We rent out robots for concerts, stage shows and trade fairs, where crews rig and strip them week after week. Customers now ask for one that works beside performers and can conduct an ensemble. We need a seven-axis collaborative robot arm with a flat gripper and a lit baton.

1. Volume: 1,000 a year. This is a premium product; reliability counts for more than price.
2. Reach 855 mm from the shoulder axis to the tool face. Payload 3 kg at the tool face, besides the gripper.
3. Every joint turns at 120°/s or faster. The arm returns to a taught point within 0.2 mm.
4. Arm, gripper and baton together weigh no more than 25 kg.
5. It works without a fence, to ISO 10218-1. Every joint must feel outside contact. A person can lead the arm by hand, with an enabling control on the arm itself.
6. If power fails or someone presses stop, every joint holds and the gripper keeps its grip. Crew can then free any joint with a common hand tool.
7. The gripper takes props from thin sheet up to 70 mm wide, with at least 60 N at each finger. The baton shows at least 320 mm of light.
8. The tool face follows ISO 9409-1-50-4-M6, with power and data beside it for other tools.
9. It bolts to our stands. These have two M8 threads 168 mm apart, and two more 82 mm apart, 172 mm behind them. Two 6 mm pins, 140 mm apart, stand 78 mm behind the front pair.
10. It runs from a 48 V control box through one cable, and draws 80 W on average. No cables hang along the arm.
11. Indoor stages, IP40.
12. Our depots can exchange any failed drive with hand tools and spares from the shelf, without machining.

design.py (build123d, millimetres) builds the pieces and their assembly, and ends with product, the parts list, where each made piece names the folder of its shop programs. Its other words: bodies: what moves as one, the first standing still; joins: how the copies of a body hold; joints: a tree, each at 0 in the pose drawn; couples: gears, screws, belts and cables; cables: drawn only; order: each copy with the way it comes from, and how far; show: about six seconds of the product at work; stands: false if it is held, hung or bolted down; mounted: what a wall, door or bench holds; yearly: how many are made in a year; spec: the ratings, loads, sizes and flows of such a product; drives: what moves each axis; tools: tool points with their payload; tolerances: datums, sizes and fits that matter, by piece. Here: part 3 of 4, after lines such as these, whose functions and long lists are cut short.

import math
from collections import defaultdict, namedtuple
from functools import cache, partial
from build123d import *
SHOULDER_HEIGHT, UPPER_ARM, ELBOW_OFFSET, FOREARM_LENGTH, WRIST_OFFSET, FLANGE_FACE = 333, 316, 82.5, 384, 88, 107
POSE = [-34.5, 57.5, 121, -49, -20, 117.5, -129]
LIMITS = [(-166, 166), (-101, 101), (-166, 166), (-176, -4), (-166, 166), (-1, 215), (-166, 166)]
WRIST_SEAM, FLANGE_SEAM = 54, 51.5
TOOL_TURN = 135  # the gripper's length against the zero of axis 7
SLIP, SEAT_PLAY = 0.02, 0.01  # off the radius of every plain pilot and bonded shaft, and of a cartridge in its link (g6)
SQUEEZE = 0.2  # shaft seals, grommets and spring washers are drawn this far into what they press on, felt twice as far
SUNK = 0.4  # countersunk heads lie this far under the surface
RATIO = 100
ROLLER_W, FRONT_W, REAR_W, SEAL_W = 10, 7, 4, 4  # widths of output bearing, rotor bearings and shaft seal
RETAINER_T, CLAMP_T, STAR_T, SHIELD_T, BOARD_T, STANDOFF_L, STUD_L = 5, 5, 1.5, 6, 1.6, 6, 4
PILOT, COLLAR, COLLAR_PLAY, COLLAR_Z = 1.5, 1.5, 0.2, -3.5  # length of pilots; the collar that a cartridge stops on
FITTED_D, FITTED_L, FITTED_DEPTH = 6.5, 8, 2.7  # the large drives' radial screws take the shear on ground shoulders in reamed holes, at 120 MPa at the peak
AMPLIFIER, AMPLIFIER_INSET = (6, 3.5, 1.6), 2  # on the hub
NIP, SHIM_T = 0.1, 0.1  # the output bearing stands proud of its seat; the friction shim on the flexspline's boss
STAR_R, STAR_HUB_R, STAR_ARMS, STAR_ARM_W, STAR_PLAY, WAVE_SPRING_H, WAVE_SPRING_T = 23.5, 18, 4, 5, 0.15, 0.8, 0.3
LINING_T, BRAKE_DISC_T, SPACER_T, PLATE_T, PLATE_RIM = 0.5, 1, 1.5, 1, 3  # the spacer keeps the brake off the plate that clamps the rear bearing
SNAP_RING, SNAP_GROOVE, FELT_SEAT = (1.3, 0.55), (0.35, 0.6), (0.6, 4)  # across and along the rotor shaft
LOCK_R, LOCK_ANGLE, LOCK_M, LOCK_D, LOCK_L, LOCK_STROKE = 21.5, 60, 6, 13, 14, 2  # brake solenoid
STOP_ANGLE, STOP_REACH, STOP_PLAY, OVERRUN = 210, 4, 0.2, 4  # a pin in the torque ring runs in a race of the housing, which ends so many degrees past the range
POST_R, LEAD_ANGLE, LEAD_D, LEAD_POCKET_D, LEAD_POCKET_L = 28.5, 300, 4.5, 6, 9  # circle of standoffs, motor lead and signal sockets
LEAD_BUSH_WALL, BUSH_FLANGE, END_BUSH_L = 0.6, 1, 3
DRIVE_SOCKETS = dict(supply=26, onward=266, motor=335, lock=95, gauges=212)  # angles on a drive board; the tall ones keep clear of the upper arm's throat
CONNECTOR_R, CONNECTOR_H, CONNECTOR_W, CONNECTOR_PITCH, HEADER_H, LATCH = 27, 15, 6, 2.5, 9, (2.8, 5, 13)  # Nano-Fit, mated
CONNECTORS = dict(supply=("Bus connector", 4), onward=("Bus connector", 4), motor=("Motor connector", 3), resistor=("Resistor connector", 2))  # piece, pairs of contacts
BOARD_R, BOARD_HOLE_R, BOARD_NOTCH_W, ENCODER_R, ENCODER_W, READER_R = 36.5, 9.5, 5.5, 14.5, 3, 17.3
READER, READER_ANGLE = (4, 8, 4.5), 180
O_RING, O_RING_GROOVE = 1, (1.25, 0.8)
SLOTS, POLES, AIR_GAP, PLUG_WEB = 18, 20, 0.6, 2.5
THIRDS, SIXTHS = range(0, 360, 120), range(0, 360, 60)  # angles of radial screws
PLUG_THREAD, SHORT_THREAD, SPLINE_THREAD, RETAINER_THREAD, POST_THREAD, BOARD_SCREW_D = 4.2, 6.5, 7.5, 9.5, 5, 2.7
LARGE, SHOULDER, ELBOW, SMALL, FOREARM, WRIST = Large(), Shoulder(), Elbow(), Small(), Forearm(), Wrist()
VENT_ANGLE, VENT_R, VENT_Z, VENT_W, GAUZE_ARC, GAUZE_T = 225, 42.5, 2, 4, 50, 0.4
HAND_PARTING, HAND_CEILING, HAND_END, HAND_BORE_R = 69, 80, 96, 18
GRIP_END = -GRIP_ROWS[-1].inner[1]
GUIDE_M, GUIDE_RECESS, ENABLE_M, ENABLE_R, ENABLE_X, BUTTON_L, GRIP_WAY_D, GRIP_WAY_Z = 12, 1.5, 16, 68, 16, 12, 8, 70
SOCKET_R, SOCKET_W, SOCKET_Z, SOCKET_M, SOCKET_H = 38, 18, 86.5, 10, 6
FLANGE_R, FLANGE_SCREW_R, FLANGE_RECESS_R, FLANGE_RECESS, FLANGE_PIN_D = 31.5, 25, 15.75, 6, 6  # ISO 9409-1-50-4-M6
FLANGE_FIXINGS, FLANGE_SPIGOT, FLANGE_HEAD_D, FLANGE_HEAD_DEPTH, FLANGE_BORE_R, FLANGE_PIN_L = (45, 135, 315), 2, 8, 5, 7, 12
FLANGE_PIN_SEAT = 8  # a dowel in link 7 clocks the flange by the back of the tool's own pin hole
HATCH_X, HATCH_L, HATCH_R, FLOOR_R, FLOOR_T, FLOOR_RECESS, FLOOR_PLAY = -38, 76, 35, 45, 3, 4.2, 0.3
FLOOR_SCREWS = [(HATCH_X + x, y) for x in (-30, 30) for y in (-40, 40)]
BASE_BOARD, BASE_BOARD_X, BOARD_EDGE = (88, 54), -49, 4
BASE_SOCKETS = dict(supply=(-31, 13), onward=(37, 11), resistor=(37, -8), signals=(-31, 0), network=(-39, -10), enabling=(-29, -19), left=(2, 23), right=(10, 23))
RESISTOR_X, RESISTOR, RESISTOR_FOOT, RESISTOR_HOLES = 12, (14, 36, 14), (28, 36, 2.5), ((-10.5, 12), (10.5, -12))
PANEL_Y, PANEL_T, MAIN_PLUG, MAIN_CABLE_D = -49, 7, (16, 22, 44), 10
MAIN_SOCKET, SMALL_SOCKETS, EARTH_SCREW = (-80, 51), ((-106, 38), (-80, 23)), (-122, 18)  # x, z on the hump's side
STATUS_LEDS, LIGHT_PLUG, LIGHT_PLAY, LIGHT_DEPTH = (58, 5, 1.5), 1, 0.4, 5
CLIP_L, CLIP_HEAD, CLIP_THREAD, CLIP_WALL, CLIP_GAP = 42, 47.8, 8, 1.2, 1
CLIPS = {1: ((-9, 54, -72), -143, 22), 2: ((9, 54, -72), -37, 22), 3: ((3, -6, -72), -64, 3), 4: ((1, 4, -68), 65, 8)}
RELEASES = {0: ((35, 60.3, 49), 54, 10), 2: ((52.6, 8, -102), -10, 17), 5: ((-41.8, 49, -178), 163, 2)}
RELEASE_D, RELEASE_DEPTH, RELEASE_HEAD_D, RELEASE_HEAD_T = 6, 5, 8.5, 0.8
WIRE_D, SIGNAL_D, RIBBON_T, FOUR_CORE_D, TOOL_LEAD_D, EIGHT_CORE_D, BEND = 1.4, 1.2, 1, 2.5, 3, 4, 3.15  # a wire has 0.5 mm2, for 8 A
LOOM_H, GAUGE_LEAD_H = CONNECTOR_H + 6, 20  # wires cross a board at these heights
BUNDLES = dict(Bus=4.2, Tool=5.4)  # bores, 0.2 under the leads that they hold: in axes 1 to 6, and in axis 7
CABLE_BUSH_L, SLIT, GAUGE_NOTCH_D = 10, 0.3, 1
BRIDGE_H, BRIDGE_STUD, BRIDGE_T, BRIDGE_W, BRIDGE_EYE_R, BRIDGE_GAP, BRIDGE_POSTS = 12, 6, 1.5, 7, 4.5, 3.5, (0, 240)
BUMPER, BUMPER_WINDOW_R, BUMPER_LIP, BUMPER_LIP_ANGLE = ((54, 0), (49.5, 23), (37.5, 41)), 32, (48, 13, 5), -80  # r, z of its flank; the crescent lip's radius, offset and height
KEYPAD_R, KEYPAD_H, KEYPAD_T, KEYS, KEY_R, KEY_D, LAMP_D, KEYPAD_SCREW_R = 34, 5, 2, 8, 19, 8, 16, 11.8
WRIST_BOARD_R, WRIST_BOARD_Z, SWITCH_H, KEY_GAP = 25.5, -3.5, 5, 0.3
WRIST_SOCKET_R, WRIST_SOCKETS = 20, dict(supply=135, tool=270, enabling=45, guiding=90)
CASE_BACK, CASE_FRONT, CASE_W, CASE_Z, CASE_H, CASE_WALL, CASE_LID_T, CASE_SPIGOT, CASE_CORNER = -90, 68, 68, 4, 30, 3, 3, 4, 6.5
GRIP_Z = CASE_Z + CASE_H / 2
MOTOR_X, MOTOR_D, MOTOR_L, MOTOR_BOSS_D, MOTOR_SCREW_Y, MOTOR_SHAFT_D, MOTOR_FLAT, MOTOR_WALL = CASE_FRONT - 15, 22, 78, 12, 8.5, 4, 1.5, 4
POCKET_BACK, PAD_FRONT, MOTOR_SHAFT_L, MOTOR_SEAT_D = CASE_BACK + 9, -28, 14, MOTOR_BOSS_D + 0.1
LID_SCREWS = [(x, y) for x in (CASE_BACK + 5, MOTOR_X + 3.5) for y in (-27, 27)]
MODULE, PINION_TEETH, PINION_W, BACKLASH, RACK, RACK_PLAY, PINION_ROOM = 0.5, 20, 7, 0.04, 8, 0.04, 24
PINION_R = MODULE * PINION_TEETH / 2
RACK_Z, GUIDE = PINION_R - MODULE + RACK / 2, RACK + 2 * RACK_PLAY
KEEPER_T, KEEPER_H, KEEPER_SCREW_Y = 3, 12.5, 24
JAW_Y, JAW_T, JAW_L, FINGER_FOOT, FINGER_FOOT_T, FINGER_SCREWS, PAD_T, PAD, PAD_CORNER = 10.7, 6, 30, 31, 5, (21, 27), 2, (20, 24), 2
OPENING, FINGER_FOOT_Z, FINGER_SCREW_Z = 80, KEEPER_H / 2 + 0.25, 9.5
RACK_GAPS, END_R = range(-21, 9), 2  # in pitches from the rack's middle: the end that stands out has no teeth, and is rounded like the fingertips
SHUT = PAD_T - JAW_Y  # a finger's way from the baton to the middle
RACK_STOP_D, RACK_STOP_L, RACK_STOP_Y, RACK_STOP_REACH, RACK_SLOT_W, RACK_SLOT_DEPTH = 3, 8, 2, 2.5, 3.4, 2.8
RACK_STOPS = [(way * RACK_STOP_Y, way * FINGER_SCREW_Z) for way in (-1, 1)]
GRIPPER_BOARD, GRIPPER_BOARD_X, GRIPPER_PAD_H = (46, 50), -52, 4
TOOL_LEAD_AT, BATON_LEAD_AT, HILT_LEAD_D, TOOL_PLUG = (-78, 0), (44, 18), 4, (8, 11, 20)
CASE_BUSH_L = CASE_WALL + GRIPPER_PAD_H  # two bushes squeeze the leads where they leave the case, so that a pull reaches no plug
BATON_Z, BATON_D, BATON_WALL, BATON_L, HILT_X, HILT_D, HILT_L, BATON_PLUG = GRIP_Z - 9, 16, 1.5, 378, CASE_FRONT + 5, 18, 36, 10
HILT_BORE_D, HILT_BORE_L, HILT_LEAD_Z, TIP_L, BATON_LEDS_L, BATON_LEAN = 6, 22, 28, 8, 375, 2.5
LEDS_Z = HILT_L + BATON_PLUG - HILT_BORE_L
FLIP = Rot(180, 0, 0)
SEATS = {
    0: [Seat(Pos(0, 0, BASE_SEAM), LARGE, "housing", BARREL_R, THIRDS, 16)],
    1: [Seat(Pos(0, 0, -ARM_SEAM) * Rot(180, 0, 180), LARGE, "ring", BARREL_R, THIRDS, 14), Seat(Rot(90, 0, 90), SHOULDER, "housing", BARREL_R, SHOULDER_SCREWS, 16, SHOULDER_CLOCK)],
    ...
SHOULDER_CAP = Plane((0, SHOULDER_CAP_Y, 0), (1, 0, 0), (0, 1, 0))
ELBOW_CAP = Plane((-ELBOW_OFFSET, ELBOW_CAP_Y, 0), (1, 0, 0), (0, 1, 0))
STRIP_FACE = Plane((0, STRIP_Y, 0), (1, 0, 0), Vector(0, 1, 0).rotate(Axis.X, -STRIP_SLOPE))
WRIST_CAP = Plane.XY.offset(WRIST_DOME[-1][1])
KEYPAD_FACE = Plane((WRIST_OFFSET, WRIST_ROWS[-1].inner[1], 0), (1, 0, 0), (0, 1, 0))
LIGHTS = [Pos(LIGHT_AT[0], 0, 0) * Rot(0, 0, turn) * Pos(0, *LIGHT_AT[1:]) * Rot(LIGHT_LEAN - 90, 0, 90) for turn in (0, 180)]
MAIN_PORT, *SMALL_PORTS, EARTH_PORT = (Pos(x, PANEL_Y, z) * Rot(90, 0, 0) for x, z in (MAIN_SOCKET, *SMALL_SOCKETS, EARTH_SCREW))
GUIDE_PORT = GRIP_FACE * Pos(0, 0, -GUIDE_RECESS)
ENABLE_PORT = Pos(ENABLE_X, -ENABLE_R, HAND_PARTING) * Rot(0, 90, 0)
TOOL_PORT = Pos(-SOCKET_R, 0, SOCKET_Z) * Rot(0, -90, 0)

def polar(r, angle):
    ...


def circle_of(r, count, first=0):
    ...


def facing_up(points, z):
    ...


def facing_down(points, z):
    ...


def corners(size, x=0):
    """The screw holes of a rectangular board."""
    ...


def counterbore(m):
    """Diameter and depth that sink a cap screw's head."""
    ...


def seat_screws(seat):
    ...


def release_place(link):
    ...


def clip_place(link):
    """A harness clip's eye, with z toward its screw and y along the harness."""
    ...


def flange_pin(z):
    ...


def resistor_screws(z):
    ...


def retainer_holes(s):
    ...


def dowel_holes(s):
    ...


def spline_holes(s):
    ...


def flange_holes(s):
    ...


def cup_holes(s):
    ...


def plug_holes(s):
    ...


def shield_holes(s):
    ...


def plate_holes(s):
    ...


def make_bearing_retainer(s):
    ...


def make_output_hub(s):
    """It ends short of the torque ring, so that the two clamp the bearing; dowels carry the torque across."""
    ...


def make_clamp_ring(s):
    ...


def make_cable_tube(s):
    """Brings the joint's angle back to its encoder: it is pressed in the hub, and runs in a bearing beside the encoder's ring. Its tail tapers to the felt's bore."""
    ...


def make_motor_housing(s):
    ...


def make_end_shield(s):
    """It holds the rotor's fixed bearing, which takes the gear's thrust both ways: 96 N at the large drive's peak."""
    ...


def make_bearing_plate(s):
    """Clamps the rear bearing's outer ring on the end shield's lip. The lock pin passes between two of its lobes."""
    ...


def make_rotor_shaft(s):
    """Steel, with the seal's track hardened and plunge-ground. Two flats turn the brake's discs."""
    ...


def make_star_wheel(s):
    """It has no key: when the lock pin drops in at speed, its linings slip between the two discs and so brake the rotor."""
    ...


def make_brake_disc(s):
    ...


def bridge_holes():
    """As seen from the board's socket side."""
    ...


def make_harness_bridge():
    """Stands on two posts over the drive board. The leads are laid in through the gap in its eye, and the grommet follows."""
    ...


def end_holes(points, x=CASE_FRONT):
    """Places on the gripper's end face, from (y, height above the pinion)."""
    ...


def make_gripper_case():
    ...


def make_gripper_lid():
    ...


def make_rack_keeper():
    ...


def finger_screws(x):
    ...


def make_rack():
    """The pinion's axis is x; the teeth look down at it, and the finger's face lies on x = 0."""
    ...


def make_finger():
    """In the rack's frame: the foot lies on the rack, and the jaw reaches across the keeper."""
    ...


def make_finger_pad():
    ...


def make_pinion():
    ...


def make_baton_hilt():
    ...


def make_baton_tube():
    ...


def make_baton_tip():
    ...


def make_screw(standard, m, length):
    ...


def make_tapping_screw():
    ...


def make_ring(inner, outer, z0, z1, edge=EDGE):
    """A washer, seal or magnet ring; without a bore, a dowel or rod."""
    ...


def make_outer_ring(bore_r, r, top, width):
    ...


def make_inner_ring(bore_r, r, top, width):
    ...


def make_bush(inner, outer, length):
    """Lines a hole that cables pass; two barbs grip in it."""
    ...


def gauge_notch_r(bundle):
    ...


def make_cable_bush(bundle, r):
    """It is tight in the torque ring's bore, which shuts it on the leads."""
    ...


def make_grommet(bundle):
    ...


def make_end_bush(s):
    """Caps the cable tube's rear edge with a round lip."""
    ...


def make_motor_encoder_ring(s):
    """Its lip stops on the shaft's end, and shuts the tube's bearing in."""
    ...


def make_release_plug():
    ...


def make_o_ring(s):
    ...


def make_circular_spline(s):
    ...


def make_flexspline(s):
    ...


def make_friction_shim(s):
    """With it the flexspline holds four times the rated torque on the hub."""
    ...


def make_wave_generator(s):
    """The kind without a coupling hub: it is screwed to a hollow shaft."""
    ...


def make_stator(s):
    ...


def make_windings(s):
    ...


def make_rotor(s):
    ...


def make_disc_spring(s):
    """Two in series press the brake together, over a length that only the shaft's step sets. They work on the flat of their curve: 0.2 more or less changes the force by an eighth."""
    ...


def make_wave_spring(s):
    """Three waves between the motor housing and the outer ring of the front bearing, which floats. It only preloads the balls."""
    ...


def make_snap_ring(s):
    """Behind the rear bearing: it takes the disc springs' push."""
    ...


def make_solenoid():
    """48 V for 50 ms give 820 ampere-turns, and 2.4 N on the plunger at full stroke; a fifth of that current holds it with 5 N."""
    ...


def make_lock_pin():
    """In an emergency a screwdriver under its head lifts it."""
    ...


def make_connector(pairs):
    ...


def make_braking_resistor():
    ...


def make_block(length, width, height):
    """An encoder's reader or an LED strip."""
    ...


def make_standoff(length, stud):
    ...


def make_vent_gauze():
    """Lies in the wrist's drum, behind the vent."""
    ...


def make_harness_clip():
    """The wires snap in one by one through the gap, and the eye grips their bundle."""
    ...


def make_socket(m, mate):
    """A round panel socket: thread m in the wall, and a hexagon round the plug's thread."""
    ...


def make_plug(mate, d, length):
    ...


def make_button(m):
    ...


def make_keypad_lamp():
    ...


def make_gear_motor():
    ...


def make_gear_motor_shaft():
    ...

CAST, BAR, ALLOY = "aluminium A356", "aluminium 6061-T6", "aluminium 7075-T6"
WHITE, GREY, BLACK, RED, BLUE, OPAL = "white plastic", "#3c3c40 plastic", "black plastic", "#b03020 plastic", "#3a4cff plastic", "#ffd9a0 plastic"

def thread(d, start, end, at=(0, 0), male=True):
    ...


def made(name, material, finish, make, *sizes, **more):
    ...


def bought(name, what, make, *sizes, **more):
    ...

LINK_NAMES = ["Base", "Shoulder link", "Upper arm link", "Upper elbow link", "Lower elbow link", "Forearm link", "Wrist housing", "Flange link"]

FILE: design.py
for s in (LARGE, SMALL):
    for name, material, finish, make in (
            ("bearing retainer", ALLOY, "aluminium", make_bearing_retainer), ("output hub", ALLOY, "aluminium", make_output_hub), ("clamp ring", "steel C45", "blackened steel", make_clamp_ring),
            ("cable tube", "stainless steel 304", "stainless steel", make_cable_tube), ("motor housing", BAR, "aluminium", make_motor_housing), ("end shield", BAR, "aluminium", make_end_shield),
            ("rotor shaft", "steel C45", "steel", make_rotor_shaft), ("star wheel", "spring steel", "steel", make_star_wheel), ("brake disc", "spring steel", "steel", make_brake_disc),
            ("bearing plate", "spring steel", "steel", make_bearing_plate)):
        made(f"{s.name} {name}", material, finish, make, s)
    gear = f"strain wave reducer, hollow cup component set {s.gear}, {RATIO} to 1, {s.gear_rating} N m"
    for name, what, make, material, mass in (
            ("circular spline", gear, make_circular_spline, "steel", "spline"), ("flexspline", gear, make_flexspline, "steel", "cup"), ("wave generator", gear, make_wave_generator, "steel", "plug"),
            ("stator", s.motor, make_stator, "steel", "stack"), ("windings", s.motor, make_windings, "copper", "coils"), ("rotor", s.motor, make_rotor, "steel", "rotor")):
        bought(f"{s.name} {name}", what, make, s, material=material, finish=material, grams=s.grams[mass])
    for name, kind, sizes, masses in (
            ("roller bearing", "sealed crossed roller", (s.roller_bore_r, s.roller_r, s.nose_z, ROLLER_W), (s.grams["outer"], s.grams["inner"])),
            ("front bearing", "thin section ball", (s.front_bore_r, s.front_r, s.front_z, FRONT_W), 2 * [s.grams["front"] / 2]),
            ("rear bearing", "thin section ball", (s.rear_bore_r, s.rear_r, s.rear_z, REAR_W), 2 * [s.grams["rear"] / 2]),
            ("tube bearing", "thin section ball", (s.tube_r, s.tail_r, s.shaft_end + s.tail_w, s.tail_w), 2 * [s.grams["tail"] / 2])):
        for ring, make, grams in zip(("outer", "inner"), (make_outer_ring, make_inner_ring), masses):
            bought(f"{s.name} {name} {ring} ring", f"{kind} bearing {2 * sizes[0]:g} x {2 * sizes[1]:g} x {sizes[3]}", make, *sizes, material="steel", finish="steel", grams=grams)
    bought(f"{s.name} shaft seal", f"shaft seal {2 * s.front_bore_r:g} x {2 * s.seal_r:g} x {SEAL_W}, NBR", make_ring, s.front_bore_r - SQUEEZE, s.seal_r + SQUEEZE, s.seal_z - SEAL_W, s.seal_z,
           material="rubber NBR", finish="black rubber")
    felt = (s.tube_r - 2 * SQUEEZE, s.bore_r + FELT_SEAT[0] + 2 * SQUEEZE, s.shaft_z - FELT_SEAT[1], s.shaft_z)  # keeps the grease out of the hollow shaft
    bought(f"{s.name} felt ring", f"felt sealing ring {2 * felt[0]:g} x {2 * felt[1]:g} x {FELT_SEAT[1]}", make_ring, *felt, material="felt", finish=WHITE)
    bought(f"{s.name} friction shim", f"diamond-coated friction shim for a strain wave cup {s.gear}, {SHIM_T} thick", make_friction_shim, s, material="steel", finish="nickel")
    for name, size, length in (("stop pin", s.stop_d, s.stop_l), ("hub dowel", s.dowel_d, s.dowel_l)):
        bought(f"{s.name} {name}", f"hardened dowel pin {size} m6 x {length}, steel, ISO 8734", make_ring, 0, size / 2, 0, length, material="hardened steel", finish="steel")
    lining = (s.brake_r + 0.5, s.lining_r, 0, LINING_T)
    bought(f"{s.name} brake lining", f"friction lining washer {2 * lining[0]:g} x {2 * lining[1]:g} x {LINING_T}, aramid in phenolic resin", make_ring, *lining, material="bakelite", finish=GREY)
    spacer = (s.rear_bore_r + SLIP, s.rear_bore_r + 1.5, s.rear_z, s.brake_back)
    bought(f"{s.name} spacer ring", f"inner ring shim {2 * s.rear_bore_r:g} x {2 * spacer[1]:g} x {SPACER_T}", make_ring, *spacer, material="steel", finish="steel")
    bought(f"{s.name} snap ring", f"flat wire snap ring for a {2 * s.rear_bore_r:g} mm shaft, {SNAP_RING[0]} x {SNAP_RING[1]}", make_snap_ring, s, material="spring steel", finish="steel", flexible=True)
    bought(f"{s.name} O-ring", f"ORING {2 * s.spline_r:g}x{O_RING}", make_o_ring, s, material="rubber NBR")
    bought(f"{s.name} disc spring", f"ball bearing disc spring {2 * s.lining_r:g} x {2 * s.brake_r + 0.2:g} x {s.spring_t}, free height {s.spring_free}, {s.spring_force} N at {s.spring_h}", make_disc_spring, s,
           material="spring steel", finish="blackened steel", flexible=True)
    bought(f"{s.name} wave spring", f"wave spring washer for a {2 * s.front_r:g} mm bearing, free height 2, 25 N at {WAVE_SPRING_H}", make_wave_spring, s, material="spring steel", finish="steel", flexible=True)
    bought(f"{s.name} motor encoder ring", f"magnetic encoder ring {2 * ENCODER_R:g} x {2 * s.rear_bore_r:g} x {ENCODER_W}, on a cupped carrier", make_motor_encoder_ring, s,
           material="ferrite", finish="blackened steel", grams=4)
    bought(f"{s.name} joint encoder ring", f"absolute magnetic encoder ring {2 * ENCODER_R:g} x {2 * s.tube_r:g} x {ENCODER_W}", make_ring, s.tube_r + SLIP, ENCODER_R, s.encoder_back, s.encoder_back + ENCODER_W,
           material="ferrite", finish="blackened steel", grams=7)
    bought(f"{s.name} end bush", f"push-on edge grommet for a {2 * s.tube_r:g} mm tube, nylon", make_end_bush, s, material="PA6", finish=WHITE)
for name, r, wall, length in (("Large lead bush", LARGE.lead_d / 2, LEAD_BUSH_WALL, SHIELD_T), ("Small lead bush", LEAD_D / 2, LEAD_BUSH_WALL, SHIELD_T - PILOT)):
    bought(name, f"barbed rubber sleeve grommet {2 * (r - wall):g} x {2 * r:g} x {length:g}", make_bush, r - wall, r, length, material="rubber NBR", finish="black rubber")
for name, lead in (("Long lead bush", TOOL_LEAD_D), ("Baton lead bush", 2 * SIGNAL_D)):
    bought(name, f"barbed rubber strain relief sleeve grommet {lead - 2 * SQUEEZE:g} x {LEAD_D} x {CASE_BUSH_L}", make_bush, lead / 2 - SQUEEZE, LEAD_D / 2, CASE_BUSH_L, material="rubber NBR", finish="black rubber")
for name, bundle, r in (("Large", "Bus", LARGE.tube_r), ("Small", "Bus", SMALL.tube_r), ("Tool", "Tool", SMALL.tube_r)):
    bought(f"{name} cable bush", f"slit rubber strain relief sleeve grommet, barbed, {BUNDLES[bundle]} x {2 * r:g} x {CABLE_BUSH_L}", make_cable_bush, bundle, r, material="rubber NBR", finish="black rubber")
for bundle, bore in BUNDLES.items():
    bought(f"{bundle} grommet", f"slit rubber strain relief grommet {bore} x {2 * BRIDGE_EYE_R:g}, for sheet {BRIDGE_T}", make_grommet, bundle, material="rubber NBR", finish="black rubber")
made("Harness bridge", "aluminium 5052-H32", "aluminium", make_harness_bridge)
bought("Encoder reader", "magnetic encoder read head, surface-mounted, 3.3 V", make_block, *READER, material="plastic", finish=BLACK, grams=0.4)
SOLENOID = f"spring-applied locking solenoid {LOCK_D} x {LOCK_L}, stroke {LOCK_STROKE}, 48 V, holds at 1 W, 96 ohm, spring 1 N, with thermal fuse"
bought("Lock solenoid", SOLENOID, make_solenoid, material="steel", finish="zinc steel", grams=11, threads=[thread(LOCK_M, 0, -STUD_L)])
bought("Lock pin", SOLENOID, make_lock_pin, material="hardened steel", finish="steel", grams=3)
bought("Release plug", f"barbed rubber hole plug {RELEASE_D}, flat head {RELEASE_HEAD_D}", make_release_plug, material="rubber NBR", finish=WHITE)
for name, pairs in CONNECTORS.values():
    bought(name, f"keyed and latched wire-to-board connector, Nano-Fit 2 x {pairs}, 8 A a contact", make_connector, pairs, material="plastic", finish=BLACK, grams=pairs / 2)
bought("Braking resistor", "aluminium-housed braking resistor with leads and thermal cut-out, 8.2 ohm 25 W", make_braking_resistor, material="aluminium", finish="aluminium", grams=20)
for name, length, stud in (("Standoff", STANDOFF_L, STUD_L), ("Bridge standoff", BRIDGE_H, BRIDGE_STUD)):
    bought(name, f"male-female hexagon standoff M2.5 x {length} + {stud}, 5 across flats, brass", make_standoff, length, stud, material="brass", finish="brass",
           threads=[thread(2.5, 0, -stud), thread(2.5, length, length - POST_THREAD, male=False)])
bought("Vent gauze", "self-adhesive polyester filter gauze, mesh 0.5", make_vent_gauze, material="plastic", finish=BLACK, grams=0.1)
bought("Harness clip", f"stand-off cable clip, {CLIP_L} high, M3, nylon", make_harness_clip, material="PA6", finish=BLACK, threads=[thread(3, CLIP_L, CLIP_L - CLIP_THREAD, male=False)])
for name, what, m, mate, grams in (("Main socket", "power and data, 48 V 16 A", 20, MAIN_PLUG[0], 24), ("Service socket", "M12, 4 poles", 16, 12, 14), ("Tool socket", "M8, 4 poles, 48 V 3 A", SOCKET_M, TOOL_PLUG[0], 6)):
    bought(name, f"circular panel socket, {what}", make_socket, m, mate, material="brass", finish="nickel", grams=grams, threads=[thread(m, 0, -BUTTON_L), thread(mate, SOCKET_H, -1, male=False)])
for name, what, sizes, grams in (("Main plug", "power and data, 48 V 16 A", MAIN_PLUG, 25), ("Tool plug", "M8, 4 poles, 48 V 3 A", TOOL_PLUG, 5)):
    bought(name, f"circular cable plug, {what}", make_plug, *sizes, material="PA6", finish=BLACK, grams=grams, threads=[thread(sizes[0], 0, -SOCKET_H)])
for name, kind, m in (("Guiding button", "push button", GUIDE_M), ("Enabling button", "three-position enabling switch, off-on-off, two channels,", ENABLE_M)):
    bought(name, f"short-body {kind} M{m}, 24 V", make_button, m, material="plastic", finish=GREY, grams=4, threads=[thread(m, 0, -BUTTON_L)])
bought("Status LED strip", "LED strip, blue, 12 V 0.5 W", make_block, *STATUS_LEDS, material="plastic", finish=BLUE, grams=1)
bought("Keypad lamp", f"domed LED indicator {LAMP_D} mm, 3.3 V", make_keypad_lamp, material="PC", finish=BLUE, grams=2)

made("Gripper case", BAR, "white paint", make_gripper_case)
made("Gripper lid", "aluminium 5052-H32", "white paint", make_gripper_lid)
made("Rack keeper", "aluminium 5052-H32", "white paint", make_rack_keeper)
made("Rack", "stainless steel 303", "stainless steel", make_rack)
made("Pinion", "brass C360", "brass", make_pinion)
made("Finger", BAR, "white paint", make_finger)
made("Finger pad", "rubber NBR", "black rubber", make_finger_pad)
made("Baton hilt", "acrylic", WHITE, make_baton_hilt)
made("Baton tube", "acrylic", OPAL, make_baton_tube)
made("Baton tip", "acrylic", OPAL, make_baton_tip)
GEAR_MOTOR = f"brushed planetary gear motor {MOTOR_D} mm with encoder and spring-applied holding brake, 24 V, 100 rpm, 0.8 N m"
bought("Gripper motor", GEAR_MOTOR, make_gear_motor, material="steel", finish="steel", grams=135, threads=[thread(2.5, 0, -5, at, male=False) for at in circle_of(MOTOR_SCREW_Y, 2, 90)])
bought("Gripper motor shaft", GEAR_MOTOR, make_gear_motor_shaft, material="steel", finish="steel", grams=3)

bought("Flange pin", f"ISO2338 {FLANGE_PIN_D}x{FLANGE_PIN_L}", make_ring, 0, FLANGE_PIN_D / 2, 0, FLANGE_PIN_L)
bought("Rack stop pin", f"ISO2338 {RACK_STOP_D}x{RACK_STOP_L}", make_ring, 0, RACK_STOP_D / 2, 0, RACK_STOP_L)
bought("Baton LEDs", f"all-round LED light rod {HILT_BORE_D} x {BATON_LEDS_L}, warm white, 24 V 3 W", make_ring, 0, HILT_BORE_D / 2 - 0.05, LEDS_Z, LEDS_Z + BATON_LEDS_L,
       material="plastic", finish=OPAL, grams=5)

# ================================================================ Where each copy stands, what holds it and when it goes in
PLACES, BODIES = defaultdict(list), defaultdict(list)
JOINS, JOINTS, COUPLES, DRIVES, ORDER = [], [], [], [], []
LINK_BODIES = ["base", *(f"link {n}" for n in range(1, 8))]
SCREW_NAMES = {"ISO4762": "Cap screw", "ISO7380": "Button screw", "ISO10642": "Countersunk screw", "fitted": "Fitted screw"}

AXES = [Rot(0, 0, 90)]
for (across, twist, along), angle in zip(((0, 0, SHOULDER_HEIGHT), (0, -90, 0), (0, 90, UPPER_ARM), (ELBOW_OFFSET, 90, 0),
                                          (-ELBOW_OFFSET, -90, FOREARM_LENGTH), (0, 90, 0), (WRIST_OFFSET, 90, 0)), POSE):
    AXES.append(AXES[-1] * Pos(across, 0, 0) * Rot(twist, 0, 0) * Pos(0, 0, along) * Rot(0, 0, angle))
LINKS = [axis * casting for axis, casting in zip(AXES, (Pos(), Rot(0, 0, 180), Rot(-90, 0, 180), Rot(0, 0, 180), Pos(-ELBOW_OFFSET, 0, 0) * Rot(90, 0, 180), Pos(), Pos(), Rot(0, 0, TOOL_TURN)))]
BASE_BOARD_AT = LINKS[0] * Pos(BASE_BOARD_X, 0, FLOOR_RECESS + STANDOFF_L)
RESISTOR_AT = LINKS[0] * Pos(RESISTOR_X, 0, FLOOR_RECESS)
KEYPAD = LINKS[6] * KEYPAD_FACE.location
GRIPPER = LINKS[7] * Pos(0, 0, FLANGE_FACE)
GRIPPER_BOARD_AT = GRIPPER * Pos(GRIPPER_BOARD_X, 0, CASE_Z + CASE_WALL + GRIPPER_PAD_H + STANDOFF_L)
BATON = GRIPPER * Pos(HILT_X, 0, BATON_Z) * Rot(0, 90 + BATON_LEAN, 0)


def z_of(place):
    return place.z_axis.direction


def put(piece, body, *places, to=None, by=None):
    """Names the copies of a piece at these places; each may be joined to another copy."""
    names = [f"{piece}-{len(PLACES[piece]) + k}" for k in range(1, len(places) + 1)]
    PLACES[piece] += places
    BODIES[body] += names
    JOINS.extend([name, *to, by] for name in names if to)
    return names


def step(names, way, travel=120):
    return {"put": names, "from": way, "travel": travel}


def group(name, first, *steps):
    """A sub-assembly, built aside on its first piece."""
    ORDER.append({"group": name, "steps": [{"put": first}, *steps]})
    return ["@" + name]


def screws(standard, m, length, body, frame, places):
    """Puts screws in, and gives the steps: those that point one way go in together."""
    piece, by_way = f"{SCREW_NAMES[standard]} M{m}x{length}", defaultdict(list)
    if standard == "fitted":
        bought(piece, f"countersunk hexagon socket shoulder screw M{m}x{length}, shoulder {FITTED_D} h6, 12.9, zinc flake", make_screw, standard, m, length,
               material="steel", finish="zinc steel", threads=[thread(m, -FITTED_L, -length)])
    else:
        bought(piece, f"{standard} M{m}x{length}", make_screw, standard, m, length, finish="zinc steel")
    for place in places:
        place = frame * place * Pos(0, 0, -SUNK * (standard in ("ISO10642", "fitted")))
        by_way[tuple(round(c, 6) for c in z_of(place))] += put(piece, body, place)
    return [step(names, way, length + 25) for way, names in by_way.items()]


def joint(name, kind, on, moves, place, **more):
    JOINTS.append(dict(name=name, type=kind, on=on, moves=moves, at=place.position, axis=z_of(place), **more))


def seats_of(n):
    """The two seats of axis n, each with its link: first the one for the housing, then the one for the torque ring."""
    return sorted([(SEATS[n - 1][-1], n - 1), (SEATS[n][0], n)], key=lambda pair: pair[0].holds)


def housing_frame(n):
    seat, link = seats_of(n)[0]
    return LINKS[link] * seat.mouth * Rot(0, 0, seat.clock) * Pos(0, 0, seat.drive.lift)


def ring_frame(n):
    """The torque ring goes in so that its stop pin stands in the middle of its race in the middle of the range."""
    seat, link = seats_of(n)[1]
    off_middle = (POSE[n - 1] - sum(LIMITS[n - 1]) / 2) * z_of(housing_frame(n)).dot(z_of(AXES[n])) * (1 if link == n else -1)
    wanted = (housing_frame(n) * Rot(0, 0, off_middle + seat.drive.race_angle - STOP_ANGLE - seat.drive.stop_turn)).x_axis.direction
    return max((LINKS[link] * seat.mouth * Rot(180, 0, turn) * Pos(0, 0, seat.drive.lift) for turn in seat.drive.ring_holes), key=lambda frame: frame.x_axis.direction.dot(wanted))


def reamed_pairs():
    """Pieces that are plugged together and reamed as one, then numbered and marked: each hub and its torque ring for the dowels, each large drive and its two links for the fitted screws."""
    pairs = set()
    for link, seats in SEATS.items():
        for seat in seats:
            s, ring = seat.drive, f"{seat.drive.fit} torque ring"
            pairs.add((f"{s.name} output hub", ring))
            if s.fitted:
                pairs.add((LINK_NAMES[link], s.housing if seat.holds == "housing" else ring))
    return sorted(pairs)


def bearing(name, outer_body, inner_body, frame, shaft=None, housing=None):
    """Its turning ring is pressed on a shaft or into a housing, and the other is a push fit. With neither, flanges clamp its rings."""
    return put(f"{name} outer ring", outer_body, frame, to=housing, by="press") + put(f"{name} inner ring", inner_body, frame, to=shaft, by="press")


def bundle_in(n):
    return "Bus" if n < len(POSE) else "Tool"


def build_gear(n, s, fixed, output):
    here, there = housing_frame(n), ring_frame(n)
    front, back = z_of(here), -z_of(here)
    housing, ring, hub = put(s.housing, fixed, here), put(f"{s.fit} torque ring", output, there), put(f"{s.name} output hub", output, there)
    tube = put(f"{s.name} cable tube", output, there, to=hub, by="press")
    dowels = put(f"{s.name} hub dowel", output, *(there * place for place in facing_up(dowel_holes(s), s.hub_top - s.dowel_l / 2)), to=hub, by="press")
    sensor = group(f"torque sensor {n}", ring,
                   step(put(f"{s.name} stop pin", output, there * Pos(*s.stop_at, s.ring_z - STOP_REACH), to=ring, by="press"), back),
                   step(put(f"{s.fit} strain gauges", output, there, to=ring, by="glue"), front))
    gear = group(f"gear {n}", housing,
                 step(bearing(f"{s.name} roller bearing", fixed, output, here), front),
                 step(put(f"{s.name} bearing retainer", fixed, here * Pos(0, 0, s.nose_z)), front),
                 *screws("ISO4762", s.retainer_m, 10, fixed, here, facing_up(retainer_holes(s), s.nose_z + RETAINER_T - counterbore(s.retainer_m)[1])),
                 step(group(f"hub {n}", hub, step(dowels, front), step(tube, back)), back), step(sensor, front),
                 step(put(f"{s.name} friction shim", output, there), back),
                 step(put(f"{s.name} flexspline", output, there), back),
                 step(put(f"{s.name} clamp ring", output, there), back),
                 *screws("ISO4762", s.gear_m, s.cup_screw_l, output, there, facing_up(cup_holes(s), s.ring_top)),
                 step(put(f"{s.name} circular spline", fixed, here), back),
                 *screws("ISO4762", s.gear_m, s.spline_screw_l, fixed, here, facing_down(spline_holes(s), s.spline_back)),
                 step(put(f"{s.name} O-ring", fixed, here * Pos(0, 0, s.split_z + O_RING_GROOVE[1] / 2)), back))
    return ring, tube, gear


def build_motor(n, s, fixed, rotor, output):
    here = housing_frame(n)
    front, back, lock = z_of(here), -z_of(here), here * Pos(*polar(LOCK_R, LOCK_ANGLE), s.shield_back) * FLIP
    housing, shield, shaft = put(f"{s.name} motor housing", fixed, here), put(f"{s.name} end shield", fixed, here), put(f"{s.name} rotor shaft", rotor, here)
    stator, magnets = put(f"{s.name} stator", fixed, here, to=housing, by="glue"), put(f"{s.name} rotor", rotor, here, to=shaft, by="glue")
    solenoid = put("Lock solenoid", fixed, lock) + put("Lock pin", f"lock pin {n}", lock)
    star_at, wheel = here * Pos(0, 0, s.star_z - STAR_T), f"star wheel {n}"
    star, springs = put(f"{s.name} star wheel", wheel, star_at), put(f"{s.name} disc spring", rotor, *(here * Pos(0, 0, s.brake_z - s.spring_h) * turn for turn in (Pos(), FLIP)))
    linings = [step(put(f"{s.name} brake lining", wheel, star_at * Pos(0, 0, z), to=star, by="glue"), way) for z, way in ((STAR_T, front), (-LINING_T, back))]
    discs = put(f"{s.name} brake disc", rotor, *(here * Pos(0, 0, z) for z in (s.star_z + LINING_T, s.brake_back)))
    joint(f"brake {n}", "hinge", rotor, wheel, star_at * Pos(0, 0, STAR_T / 2), holds_by=discs[:1] + linings[0]["put"])
    joint(f"lock {n}", "slide", fixed, f"lock pin {n}", lock, range=[-LOCK_STROKE, 0])
    DRIVES.append(dict(joint=f"axis {n}", by=stator + magnets, rated=s.rated, peak=s.peak, speed=s.speed, brake=True))
    DRIVES.append(dict(joint=f"lock {n}", by=solenoid, rated=1, peak=2, speed=100))
    fitted_shield = group(f"end shield {n}", shield, step(bearing(f"{s.name} rear bearing", fixed, rotor, here, shaft), front),
                          step(put(f"{s.name} bearing plate", fixed, here * Pos(0, 0, s.rear_z)), front),
                          *screws("ISO7380", 2.5, 6, fixed, here, facing_up(plate_holes(s), s.shield_z)),
                          step(put(f"{s.name} lead bush", fixed, here * Pos(*polar(POST_R, LEAD_ANGLE), s.shield_back) * FLIP, to=shield, by="press"), back))
    fitted_shaft = group(f"rotor {n}", shaft, step(magnets, front), step(put(f"{s.name} felt ring", rotor, here, to=shaft, by="press"), front),
                         step(bearing(f"{s.name} front bearing", fixed, rotor, here, shaft), front),
                         *(step([piece], back) for piece in (*springs, discs[0])), step(group(f"lined wheel {n}", star, *linings), back), step(discs[1:], back),
                         step(put(f"{s.name} spacer ring", rotor, here), back),
                         step(fitted_shield, back),  # pressed on by its bearing's inner ring
                         step(put(f"{s.name} snap ring", rotor, here, to=shaft, by="snap"), back),
                         step(bearing(f"{s.name} tube bearing", rotor, output, here, housing=shaft), back))
    return group(f"motor {n}", housing,
                 step(put(f"{s.name} shaft seal", fixed, here, to=housing, by="press"), front),
                 step(stator + put(f"{s.name} windings", fixed, here), back),
                 step(put(f"{s.name} wave spring", fixed, here), back), step(fitted_shaft, back),
                 *screws("ISO7380", 2.5, 10, fixed, here, facing_down(shield_holes(s), s.shield_back)),
                 step(put(f"{s.name} wave generator", rotor, here), front),
                 *screws("ISO4762", 2, 6, rotor, here, facing_up(plug_holes(s), s.shaft_z + PLUG_WEB)),
                 step(put(f"{s.name} motor encoder ring", rotor, here, to=shaft, by="glue"), back),
                 step(solenoid, back))


def drive_connectors():
    """Where they stand on their board, and how they are turned."""
    return {name: (polar(CONNECTOR_R, -angle), 180 - angle) for name, angle in DRIVE_SOCKETS.items() if name in CONNECTORS}


def base_connectors():
    return {name: (at, -90 if name == "supply" else 0) for name, at in BASE_SOCKETS.items() if name in CONNECTORS}


def fit_connectors(board, body, frame, connectors):
    return [step(put(CONNECTORS[name][0], body, frame * Pos(*at, BOARD_T) * Rot(0, 0, turn), to=board, by="solder"), z_of(frame), 30) for name, (at, turn) in connectors.items()]


def board_on_standoffs(board, body, frame, holes, screwed=None):
    """The steps that mount a board whose underside is the frame's z = 0."""
    return [step(put("Standoff", body, *(frame * place for place in facing_up(holes, -STANDOFF_L))), z_of(frame)), step(board, z_of(frame)),
            *screws("ISO7380", 2.5, 6, body, frame, facing_up(screwed or holes, BOARD_T))]


def fit_strain_relief(n, s, fixed, output, ring, board_at):
    """Two posts take the place of board screws. Both bushes go in with the leads threaded and the joint at mid-travel."""
    bundle, back, to_gauges = bundle_in(n), z_of(board_at), DRIVE_SOCKETS["gauges"]
    bridge_at, bush = board_at * Pos(0, 0, BOARD_T + BRIDGE_H), f"{s.name if bundle == 'Bus' else bundle} cable bush"
    bridge = put("Harness bridge", fixed, bridge_at)
    return [step(put("Bridge standoff", fixed, *(board_at * place for place in facing_up(bridge_holes(), BOARD_T))), back), step(bridge, back),
            *screws("ISO7380", 2.5, 6, fixed, bridge_at, facing_up(bridge_holes(), BRIDGE_T)),
            step(put(f"{bundle} grommet", fixed, bridge_at * Pos(0, 0, BRIDGE_T) * Rot(0, 0, -to_gauges), to=bridge, by="snap"), back),
            step(put(bush, output, housing_frame(n) * Pos(0, 0, s.ring_top) * Rot(0, 0, to_gauges), to=ring, by="press"), -back)]


def build_drive(n):
    (seat, housing_link), (_, ring_link) = seats_of(n)
    s, fixed, output, rotor = seat.drive, LINK_BODIES[housing_link], LINK_BODIES[ring_link], f"rotor {n}"
    here, there = housing_frame(n), ring_frame(n)
    front, back, board_at = z_of(here), -z_of(here), here * Pos(0, 0, s.board_z) * FLIP
    low, high = LIMITS[n - 1]
    joint(f"axis {n}", "hinge", LINK_BODIES[n - 1], LINK_BODIES[n], here * Pos(0, 0, s.roller_z + ROLLER_W / 2) * (Pos() if front.dot(z_of(AXES[n])) > 0 else FLIP), range=[low - POSE[n - 1], high - POSE[n - 1]])
    joint(rotor, "hinge", fixed, rotor, Location((here * Pos(0, 0, s.stack_z)).position, AXES[n].orientation))
    ring, tube, gear = build_gear(n, s, fixed, output)
    motor = build_motor(n, s, fixed, rotor, output)
    COUPLES.append(dict(follows=rotor, drive=f"axis {n}", ratio=-RATIO if ring_link == n else RATIO, unit=True,
                        between=[f"{s.name} {piece}-{len(PLACES[f'{s.name} {piece}'])}" for piece in ("wave generator", "flexspline")]))
    board, reader = put("Drive board", fixed, board_at), here * Pos(*polar(READER_R, READER_ANGLE), s.board_z)
    fitted_board = group(f"drive board {n}", board, *fit_connectors(board, fixed, board_at, drive_connectors()),
                         step(put("Encoder reader", fixed, reader, to=board, by="solder"), front),
                         step(put("Encoder reader", fixed, reader * Pos(0, 0, -BOARD_T) * FLIP, to=board, by="solder"), back))
    return group(f"drive {n}", gear, step(motor, back),
                 *screws("ISO4762", 2.5, 16, fixed, here, facing_down(flange_holes(s), s.flange_z)),
                 *board_on_standoffs(fitted_board, fixed, board_at, circle_of(POST_R, 3), [polar(POST_R, -angle) for angle in THIRDS if angle not in BRIDGE_POSTS]),
                 step(put(f"{s.name} joint encoder ring", output, there, to=tube, by="glue"), back),  # a weak compound: the ring pulls off, to change the board
                 step(put(f"{s.name} end bush", output, there * Pos(0, 0, s.tube_end), to=tube, by="press"), back),
                 *fit_strain_relief(n, s, fixed, output, ring, board_at))


def fit_base(base):
    here, body, steps = LINKS[0], LINK_BODIES[0], []
    for piece, port in (("Main socket", MAIN_PORT), *(("Service socket", port) for port in SMALL_PORTS)):
        steps.append(step(put(piece, body, here * port), z_of(here * port)))
    for side, light in zip(("left", "right"), (here * light for light in LIGHTS)):
        window = put("Light window", body, light, to=base, by="glue")
        leds = put("Status LED strip", body, light * Pos(0, 0, -LIGHT_PLUG) * FLIP, to=window, by="glue")
        steps.append(step(group(f"{side} light", window, step(leds, -z_of(light))), z_of(light)))
    return [*steps, *screws("ISO7380", 5, 8, body, here, [EARTH_PORT]), step(put("Main plug", body, here * MAIN_PORT * Pos(0, 0, SOCKET_H)), z_of(here * MAIN_PORT))]


def close_base():
    """The floor goes in when all leads are plugged into its board."""
    here, body, up = LINKS[0], LINK_BODIES[0], z_of(LINKS[0])
    board = put("Base board", body, BASE_BOARD_AT)
    fitted_board = group("base board", board, *fit_connectors(board, body, BASE_BOARD_AT, base_connectors()))
    floor = group("floor", put("Base floor", body, here * Pos(0, 0, FLOOR_RECESS - FLOOR_T)), step(put("Braking resistor", body, RESISTOR_AT), up),
                  *screws("ISO4762", 3, 6, body, here, resistor_screws(FLOOR_RECESS + RESISTOR_FOOT[2])), *board_on_standoffs(fitted_board, body, BASE_BOARD_AT, corners(BASE_BOARD)))
    return [step(floor, -up), *screws("ISO10642", 3, 8, body, here, facing_down(FLOOR_SCREWS, FLOOR_RECESS - FLOOR_T))]


def fit_clip(n):
    """The clip goes in through the mouth on the link's roll axis."""
    place, mouth = LINKS[n] * clip_place(n), LINKS[n] * min((seat.mouth for seat in SEATS[n]), key=lambda mouth: mouth.position.Z)
    to_middle = (mouth * Pos(0, 0, -60)).position - (place * Pos(0, 0, CLIP_L / 2 - 3)).position
    return [{"put": put("Harness clip", LINK_BODIES[n], place), "path": [z_of(place) * -3, to_middle, z_of(mouth) * 100]}, *screws("ISO10642", 3, 12, LINK_BODIES[n], place, [Pos(0, 0, CLIP_HEAD)])]


def fit_gauze(housing):
    here = LINKS[6]
    return [{"put": put("Vent gauze", LINK_BODIES[6], here, to=housing, by="glue"), "path": [(here * Rot(0, 0, VENT_ANGLE)).x_axis.direction * -VENT_R, z_of(here) * -100]}]


def snap_on(piece, link, place, to):
    names = put(piece, LINK_BODIES[link], LINKS[link] * place, to=to, by="snap")
    return step(names, z_of(LINKS[link] * place), 70)


def build_covers(castings):
    steps = [snap_on("Shoulder cap", n, SHOULDER_CAP.location, castings[n]) for n in (1, 2)]
    for n in (3, 4):
        steps.append(snap_on("Elbow bumper", n, ELBOW_CAP.location * Rot(0, 0, BUMPER_LIP_ANGLE), castings[n]))
        steps.append(snap_on("Elbow lid", n, ELBOW_CAP.offset(BUMPER[-1][1]).location, steps[-1]["put"]))
    cover = snap_on("Forearm cover", 5, STRIP_FACE.location, castings[5])
    strip = put("Forearm strip", LINK_BODIES[5], LINKS[5] * STRIP_FACE.location, to=cover["put"], by="glue")
    steps += [cover | {"put": group("forearm cover", strip, cover)}, snap_on("Wrist cap", 6, WRIST_CAP.location, castings[6])]
    body, up = LINK_BODIES[6], z_of(KEYPAD)
    board = put("Wrist board", body, KEYPAD * Pos(0, 0, WRIST_BOARD_Z - BOARD_T))
    fitted_board = group("wrist board", board, step(put("Keypad lamp", body, KEYPAD * Pos(0, 0, WRIST_BOARD_Z), to=board, by="solder"), up))
    bought("Keypad screw", "TAPPING 2.2x6.5", make_tapping_screw)
    keypad = group("keypad", put("Keypad bezel", body, KEYPAD, to=castings[6], by="snap"), step(put("Key mat", body, KEYPAD), -up), step(fitted_board, -up),
                   step(put("Keypad screw", body, *(KEYPAD * place for place in facing_down(circle_of(KEYPAD_SCREW_R, 2), WRIST_BOARD_Z - BOARD_T))), -up))
    plugs = [step(put("Release plug", LINK_BODIES[n], LINKS[n] * release_place(n), to=castings[n], by="press"), z_of(LINKS[n] * release_place(n)), 20) for n in RELEASES]
    return [*steps, *plugs, step(keypad, up, 70)]


def build_flange(link):
    here, body = LINKS[7], LINK_BODIES[7]
    fittings = (("Guiding button", GUIDE_PORT), ("Enabling button", ENABLE_PORT), ("Tool socket", TOOL_PORT))
    return [*(step(put(piece, body, here * port), z_of(here * port), 30) for piece, port in fittings),
            step(put("Flange pin", body, here * flange_pin(HAND_END - FLANGE_PIN_SEAT), to=link, by="press"), z_of(here), 30), step(put("Tool flange", body, here), z_of(here), 30),
            *screws("ISO4762", 4, 12, body, here, facing_up([polar(FLANGE_SCREW_R, a) for a in FLANGE_FIXINGS], FLANGE_FACE - FLANGE_HEAD_DEPTH))]


def build_gripper():
    here, body, lid_z = GRIPPER, LINK_BODIES[7], CASE_Z + CASE_H
    nose, motor_at = (here * end_holes([(0, 0)], x)[0] for x in (CASE_FRONT, MOTOR_X))
    up, ahead = z_of(here), z_of(nose)
    case, motor, shaft = put("Gripper case", body, here), put("Gripper motor", body, motor_at), put("Gripper motor shaft", "pinion", motor_at)
    pinion = put("Pinion", "pinion", nose * Pos(0, 0, -(RACK + PINION_W) / 2), to=shaft, by="glue")
    per_degree = math.radians(PINION_R)
    joint("gripper", "hinge", body, "pinion", motor_at * FLIP, range=[SHUT / per_degree, (SHUT + OPENING / 2) / per_degree])
    DRIVES.append(dict(joint="gripper", by=motor + shaft, rated=0.7, peak=0.8, speed=570, brake=True))  # 70 N and 50 mm a second at each finger; the brake keeps the grip without power
    racks, steps = [], []
    for side, turn in (("left", 0), ("right", 180)):
        name, place = f"{side} finger", here * Pos(CASE_FRONT - RACK_PLAY, 0, GRIP_Z) * Rot(turn, 0, 0)
        pad = place * Pos(JAW_L - END_R - PAD[0] / 2, JAW_Y, 0) * Rot(90, 0, 0)
        rack, finger = put("Rack", name, place), put("Finger", name, place)
        joint(name, "slide", body, name, place * Pos(-RACK / 2, 0, FINGER_SCREW_Z) * Rot(-90, 0, 0), range=[SHUT, SHUT + OPENING / 2])
        COUPLES.append(dict(follows=name, drive="gripper", ratio=per_degree, between=rack + pinion))
        racks += rack
        steps += [step(group(name, finger, step(put("Finger pad", name, pad, to=finger, by="glue"), z_of(pad))), ahead, 50),
                  *screws("ISO4762", 2.5, 10, name, place, finger_screws(FINGER_FOOT_T))]
    gripper = group("gripper", case, step(put("Flange pin", body, here * flange_pin(-FLANGE_PIN_L / 2), to=case, by="press"), -up),
                    *(step(put(bush, body, here * Pos(*at, CASE_Z) * FLIP, to=case, by="press"), -up) for bush, at in (("Long lead bush", TOOL_LEAD_AT), ("Baton lead bush", BATON_LEAD_AT))),
                    step(put("Rack stop pin", body, *(here * place for place in end_holes(RACK_STOPS, CASE_FRONT - GUIDE + RACK_STOP_REACH - RACK_STOP_L)), to=case, by="press"), ahead),
                    {"put": motor + shaft, "path": [ahead * -(MOTOR_SHAFT_L + 0.5), up * 40]},
                    *screws("ISO4762", 2.5, 8, body, motor_at, facing_up(circle_of(MOTOR_SCREW_Y, 2, 90), MOTOR_WALL)),
                    step(pinion, ahead), step(racks, ahead), step(put("Rack keeper", body, nose), ahead),
                    *screws("ISO10642", 3, 8, body, nose, facing_up(circle_of(KEEPER_SCREW_Y, 2, 90), KEEPER_T)), *steps,
                    *board_on_standoffs(put("Gripper board", body, GRIPPER_BOARD_AT), body, GRIPPER_BOARD_AT, corners(GRIPPER_BOARD)))
    return [step(gripper, up, 40), *screws("ISO4762", 6, 16, body, here, facing_up(circle_of(FLANGE_SCREW_R, 2, 90), CASE_Z + CASE_WALL)),
            step(put("Gripper lid", body, here * Pos(0, 0, lid_z)), up, 30), *screws("ISO10642", 3, 8, body, here, facing_up(LID_SCREWS, lid_z + CASE_LID_T)),
            step(put("Tool plug", body, LINKS[7] * TOOL_PORT * Pos(0, 0, SOCKET_H)), -ahead, 30)]


def build_baton():
    ahead, hilt = z_of(BATON), put("Baton hilt", "baton", BATON)
    leds = put("Baton LEDs", "baton", BATON, to=hilt, by="glue")
    tube = put("Baton tube", "baton", BATON * Pos(0, 0, HILT_L), to=hilt, by="glue")
    tip = put("Baton tip", "baton", BATON * Pos(0, 0, HILT_L + BATON_L), to=tube, by="glue")
    joint("baton", "slide", LINK_BODIES[7], "baton", BATON, range=[0, JAW_L], loose=True, holds_by=["Finger pad-1", *hilt])
    return step(group("baton", hilt, step(leds, ahead), step(tube, ahead, BATON_L + 20), step(tip, ahead)), ahead, 50)


def fix_seat(link, seat):
    """With these screws out, the link pulls off the cartridge."""
    return screws("fitted" if seat.drive.fitted else "ISO10642", seat.drive.radial_m, seat.screw_l, LINK_BODIES[link], LINKS[link], seat_screws(seat))


def build_arm():
    castings = [put(name, body, place) for name, body, place in zip(LINK_NAMES, LINK_BODIES, LINKS)]
    steps = []
    for n, casting in enumerate(castings):  # each link takes the next drive on the bench, and then goes onto the arm
        fittings = fit_base(casting) if n == 0 else fit_clip(n) if n in CLIPS else fit_gauze(casting) if n == 6 else []
        inboard, outboard = SEATS[n][0], SEATS[n][-1]
        limb = group(f"limb {n}", casting, *fittings, step(build_drive(n + 1), z_of(LINKS[n] * outboard.mouth)), *fix_seat(n, outboard)) if n < len(POSE) else casting
        steps += [step(limb, -z_of(LINKS[n] * inboard.mouth)), *fix_seat(n, inboard)] if n else [{"put": group("foot", limb, *close_base())}]
    ORDER.extend([*steps, *build_covers(castings), *build_flange(castings[-1]), *build_gripper(), build_baton()])


build_arm()


# ================================================================ Cables
def via(link, frame, *points):
    """Corners of a cable's way, given in a frame that a link carries."""
    return [(LINK_BODIES[link] if isinstance(link, int) else link, (frame * Pos(point)).position) for point in points]


def cable(d, corners, finish="black rubber"):
    """Straight from corner to corner, with bends of BEND diameters' radius."""
    legs = [b - a for (_, a), (_, b) in zip(corners, corners[1:])]
    through = [[*corners[0], legs[0].normalized()]]
    for (body, corner), come, go in zip(corners[1:], legs, legs[1:]):
        reach = BEND * d * math.tan(math.radians(come.get_angle(go)) / 2)
        for point, way in ((corner - come.normalized() * reach, come), (corner + go.normalized() * reach, go)):
            if min((point - through[-1][1]).length, (point - corners[-1][1]).length) > d / 2:
                through.append([body, point, way.normalized()])
    return {"d": d, "finish": finish, "through": [*through, [*corners[-1], legs[-1].normalized()]]}


def loom(d, finishes, corners, across=None):
    """Single wires laid round a common way; they bend tighter than a sheathed cable. The first starts on the side `across`."""
    legs = [(b - a).normalized() for (_, a), (_, b) in zip(corners, corners[1:])]
    start, wires = Plane(origin=(0, 0, 0), x_dir=across, z_dir=legs[0]), []
    for at, finish in zip(circle_of(0.53 * d / math.sin(math.pi / len(finishes)), len(finishes)), finishes):
        aside, way = start.from_local_coords(Vector(at)), []
        for (body, corner), come, go in zip(corners, legs[:1] + legs, legs + legs[-1:]):
            aside -= come * aside.dot(come + go) / come.dot(come + go)  # on to the corner's mitre
            way.append((body, corner + aside))
        wires.append(cable(d, way, finish))
    return wires


def twin(corners, across=None, finishes=(BLACK, RED)):
    return loom(SIGNAL_D, finishes, corners, across)


def bus(corners):
    """Two wires each for the motors' 48 V and for ground, and one each for the auxiliary and the release rail, round the twisted CAN pair."""
    return [cable(WIRE_D, corners, GREY), *loom(WIRE_D, (RED, BLACK, BLUE, RED, BLACK, WHITE), corners)]


def in_housing(n, *points):
    """Corners in a drive's housing, each as radius, angle and height above the board's socket side."""
    seat, link = seats_of(n)[0]
    return via(link, housing_frame(n), *((*polar(r, angle), seat.drive.board_z - BOARD_T - height) for r, angle, height in points))


def from_socket(n, socket, height=LOOM_H):
    r, foot = (CONNECTOR_R, CONNECTOR_H) if socket in CONNECTORS else (POST_R, 0)
    return in_housing(n, (r, DRIVE_SOCKETS[socket], foot), (r, DRIVE_SOCKETS[socket], height))


def through_tube(n, height, beyond, r=0, angle=0):
    """From behind the board, along the axis, to `beyond` the torque ring. The cable twists between the two bushes on this way."""
    seat, link = seats_of(n)[1]
    return in_housing(n, (r, angle, height)) + via(link, housing_frame(n), (*polar(r, angle), seat.drive.ring_top + beyond))


def to_base_socket(name, height):
    return via(0, BASE_BOARD_AT, *((*BASE_SOCKETS[name], BOARD_T + z) for z in (height, CONNECTOR_H * (name in CONNECTORS))))


def harness():
    """From board to board."""
    def onward(n, beyond):
        return from_socket(n, "onward") + through_tube(n, LOOM_H, beyond)

    def supply(n, height=LOOM_H):
        return from_socket(n, "supply", height)[::-1]

    def past_motor(n):
        r = LARGE.flat_r + 3
        return in_housing(n, (r, LOCK_ANGLE, -28), (r, LOCK_ANGLE, 2), (POST_R + 2, LOCK_ANGLE, 12), (POST_R, LOCK_ANGLE, LOOM_H)) + supply(n)

    def reversed_supply(n, beyond):
        return through_tube(n, LOOM_H, beyond)[::-1] + supply(n)

    def clip(n):
        return via(n, LINKS[n] * clip_place(n), (0, -9, 0), (0, 9, 0))

    slack = via(5, LINKS[5], *((x, 92, z) for x, z in ((0, -26), (26, -16), (26, 26), (-28, 26), (-28, 0))))  # lets the plug reach drive 5 before the forearm goes over it
    ways = (
        via(0, LINKS[0] * MAIN_PORT, (0, 3, -BUTTON_L), (0, 3, PANEL_Y - BASE_SOCKETS["supply"][1])) + to_base_socket("supply", LOOM_H)[1:],
        to_base_socket("onward", LOOM_H + 2)[::-1] + supply(1, LOOM_H + 1),
        onward(1, 25) + clip(1) + past_motor(2),
        onward(2, 24) + clip(2)[::-1] + supply(3),
        onward(3, 8) + via(3, LINKS[3] * clip_place(3), (0, -4.5, 0), (0, 7, 0)) + via(3, LINKS[3], (-28, 40, -48)) + past_motor(4),
        onward(4, 22) + via(4, LINKS[4], (-42, 45, -37)) + clip(4)[::-1] + reversed_supply(5, 12),
        from_socket(5, "onward") + via(5, LINKS[5], (0, 80, -135), (0, 92, -70)) + slack + reversed_supply(6, 15),
        from_socket(6, "onward") + in_housing(6, (16, 220, LOOM_H)) + via(6, LINKS[6], (48, 32, 14)) + supply(7, LOOM_H + 6))
    return [cable(MAIN_CABLE_D, via(0, LINKS[0] * MAIN_PORT, (0, 0, SOCKET_H + MAIN_PLUG[2]), (0, 0, 85), (0, MAIN_CABLE_D / 2 - MAIN_SOCKET[1], 100))),  # to the control box
            *(wire for way in ways for wire in bus(way))]


def drive_leads(n):
    """The motor's three phases, the lock's pair and the gauge bridge's four wires."""
    (seat, link), (_, ring_link) = seats_of(n)
    s, gauge_angle, lock_top = seat.drive, DRIVE_SOCKETS["gauges"], LOCK_L - STANDOFF_L - BOARD_T
    coil_r, terminal = s.stator_r - s.coil_rim, (LOCK_R + 0.7, LOCK_ANGLE + 14)
    start = [(POST_R, s.coil_back)] if coil_r > POST_R else [(coil_r, s.coil_back + 1.5), (POST_R, s.coil_back - 1.5)]
    phases = via(link, housing_frame(n), *((*polar(r, LEAD_ANGLE), z) for r, z in start)) + in_housing(n, (POST_R, LEAD_ANGLE, LOOM_H)) + from_socket(n, "motor")[::-1]
    in_tube, amplifier_r = through_tube(n, GAUGE_LEAD_H, 5.5, gauge_notch_r(bundle_in(n)), gauge_angle), s.hub_r - AMPLIFIER_INSET
    leaves = (ring_frame(n).inverse() * Pos(in_tube[-1][1])).position
    round_harness = (Vector(leaves.X, leaves.Y).normalized() + (0, 1)).normalized() * (s.tube_r + 5)
    return [
        *loom(WIRE_D, (RED, BLACK, BLUE) * s.wires_a_phase, phases[::-1], (housing_frame(n) * Rot(0, 0, DRIVE_SOCKETS["motor"])).x_axis.direction),
        *twin(in_housing(n, (*terminal, lock_top), (*terminal, lock_top + 4.5)) + from_socket(n, "lock", 10)[::-1], (housing_frame(n) * Rot(0, 0, LOCK_ANGLE)).x_axis.direction),
        cable(SIGNAL_D, from_socket(n, "gauges", GAUGE_LEAD_H / 2) + in_tube
              + via(ring_link, ring_frame(n), round_harness + (0, 0, leaves.Z), (0, amplifier_r, leaves.Z), (0, amplifier_r, s.ring_top + AMPLIFIER[2])))]


def base_leads():
    terminal = (0, -RESISTOR[1] / 2, RESISTOR[2] / 2)
    return [cable(EIGHT_CORE_D, via(0, LINKS[0] * MAIN_PORT, (0, -3, -BUTTON_L), (0, -3, PANEL_Y - BASE_SOCKETS["signals"][1])) + to_base_socket("signals", 0)[1:]),
            *(cable(FOUR_CORE_D, via(0, LINKS[0] * port, (0, 0, -BUTTON_L), (0, 0, PANEL_Y - BASE_SOCKETS[name][1])) + to_base_socket(name, height)[drop:])
              for port, name, height, drop in zip(SMALL_PORTS, ("network", "enabling"), (26, 0), (0, 1))),
            *loom(WIRE_D, (WHITE, WHITE), via(0, RESISTOR_AT * Pos(terminal), (0, 0, 0), (0, -6, 0), (0, -6, 19)) + to_base_socket("resistor", LOOM_H), LINKS[0].x_axis.direction),
            *(wire for light, name, height in zip(LIGHTS, ("left", "right"), (13, 15))
              for wire in twin(via(0, LINKS[0] * light, (24, 0, -LIGHT_PLUG - STATUS_LEDS[2]), (24, 0, -18)) + to_base_socket(name, height), LINKS[0].x_axis.direction))]


def wrist_leads():
    """From drive 7: the auxiliary rail and the arm's bus. Through axis 7: the tool's lead, four cores for the enabling switch's two channels, a pair for the guiding button."""
    def socket(name, drop):
        return via(6, KEYPAD, *((*polar(WRIST_SOCKET_R, WRIST_SOCKETS[name]), WRIST_BOARD_Z - BOARD_T - z) for z in (0, drop)))

    def into_grip(x, *rest):
        return via(7, LINKS[7], (x, -22, way_z + 4), (x, -32, way_z), *rest)

    way_z = GRIP_WAY_Z + 1.5
    return [cable(FOUR_CORE_D, socket("supply", 10) + from_socket(7, "onward", LOOM_H + 2)[::-1]),
            cable(TOOL_LEAD_D, socket("tool", 10) + through_tube(7, 23, SOCKET_Z - FLANGE_SEAM - SMALL.ring_top, 1.3, 140) + via(7, LINKS[7] * TOOL_PORT, (0, 0, -BUTTON_L))),
            cable(FOUR_CORE_D, socket("enabling", 10) + through_tube(7, 21, 11, 1.6, 355) + into_grip(1.5, (ENABLE_X - BUTTON_L - FOUR_CORE_D / 2, -ENABLE_R, GRIP_WAY_Z))),
            *twin(socket("guiding", 10) + through_tube(7, 22, 8, 2, 255) + into_grip(-1.5, (-1.5, BUTTON_L + GUIDE_RECESS - GRIP_END, way_z)),
                  (housing_frame(7) * Rot(0, 0, 165)).x_axis.direction)]
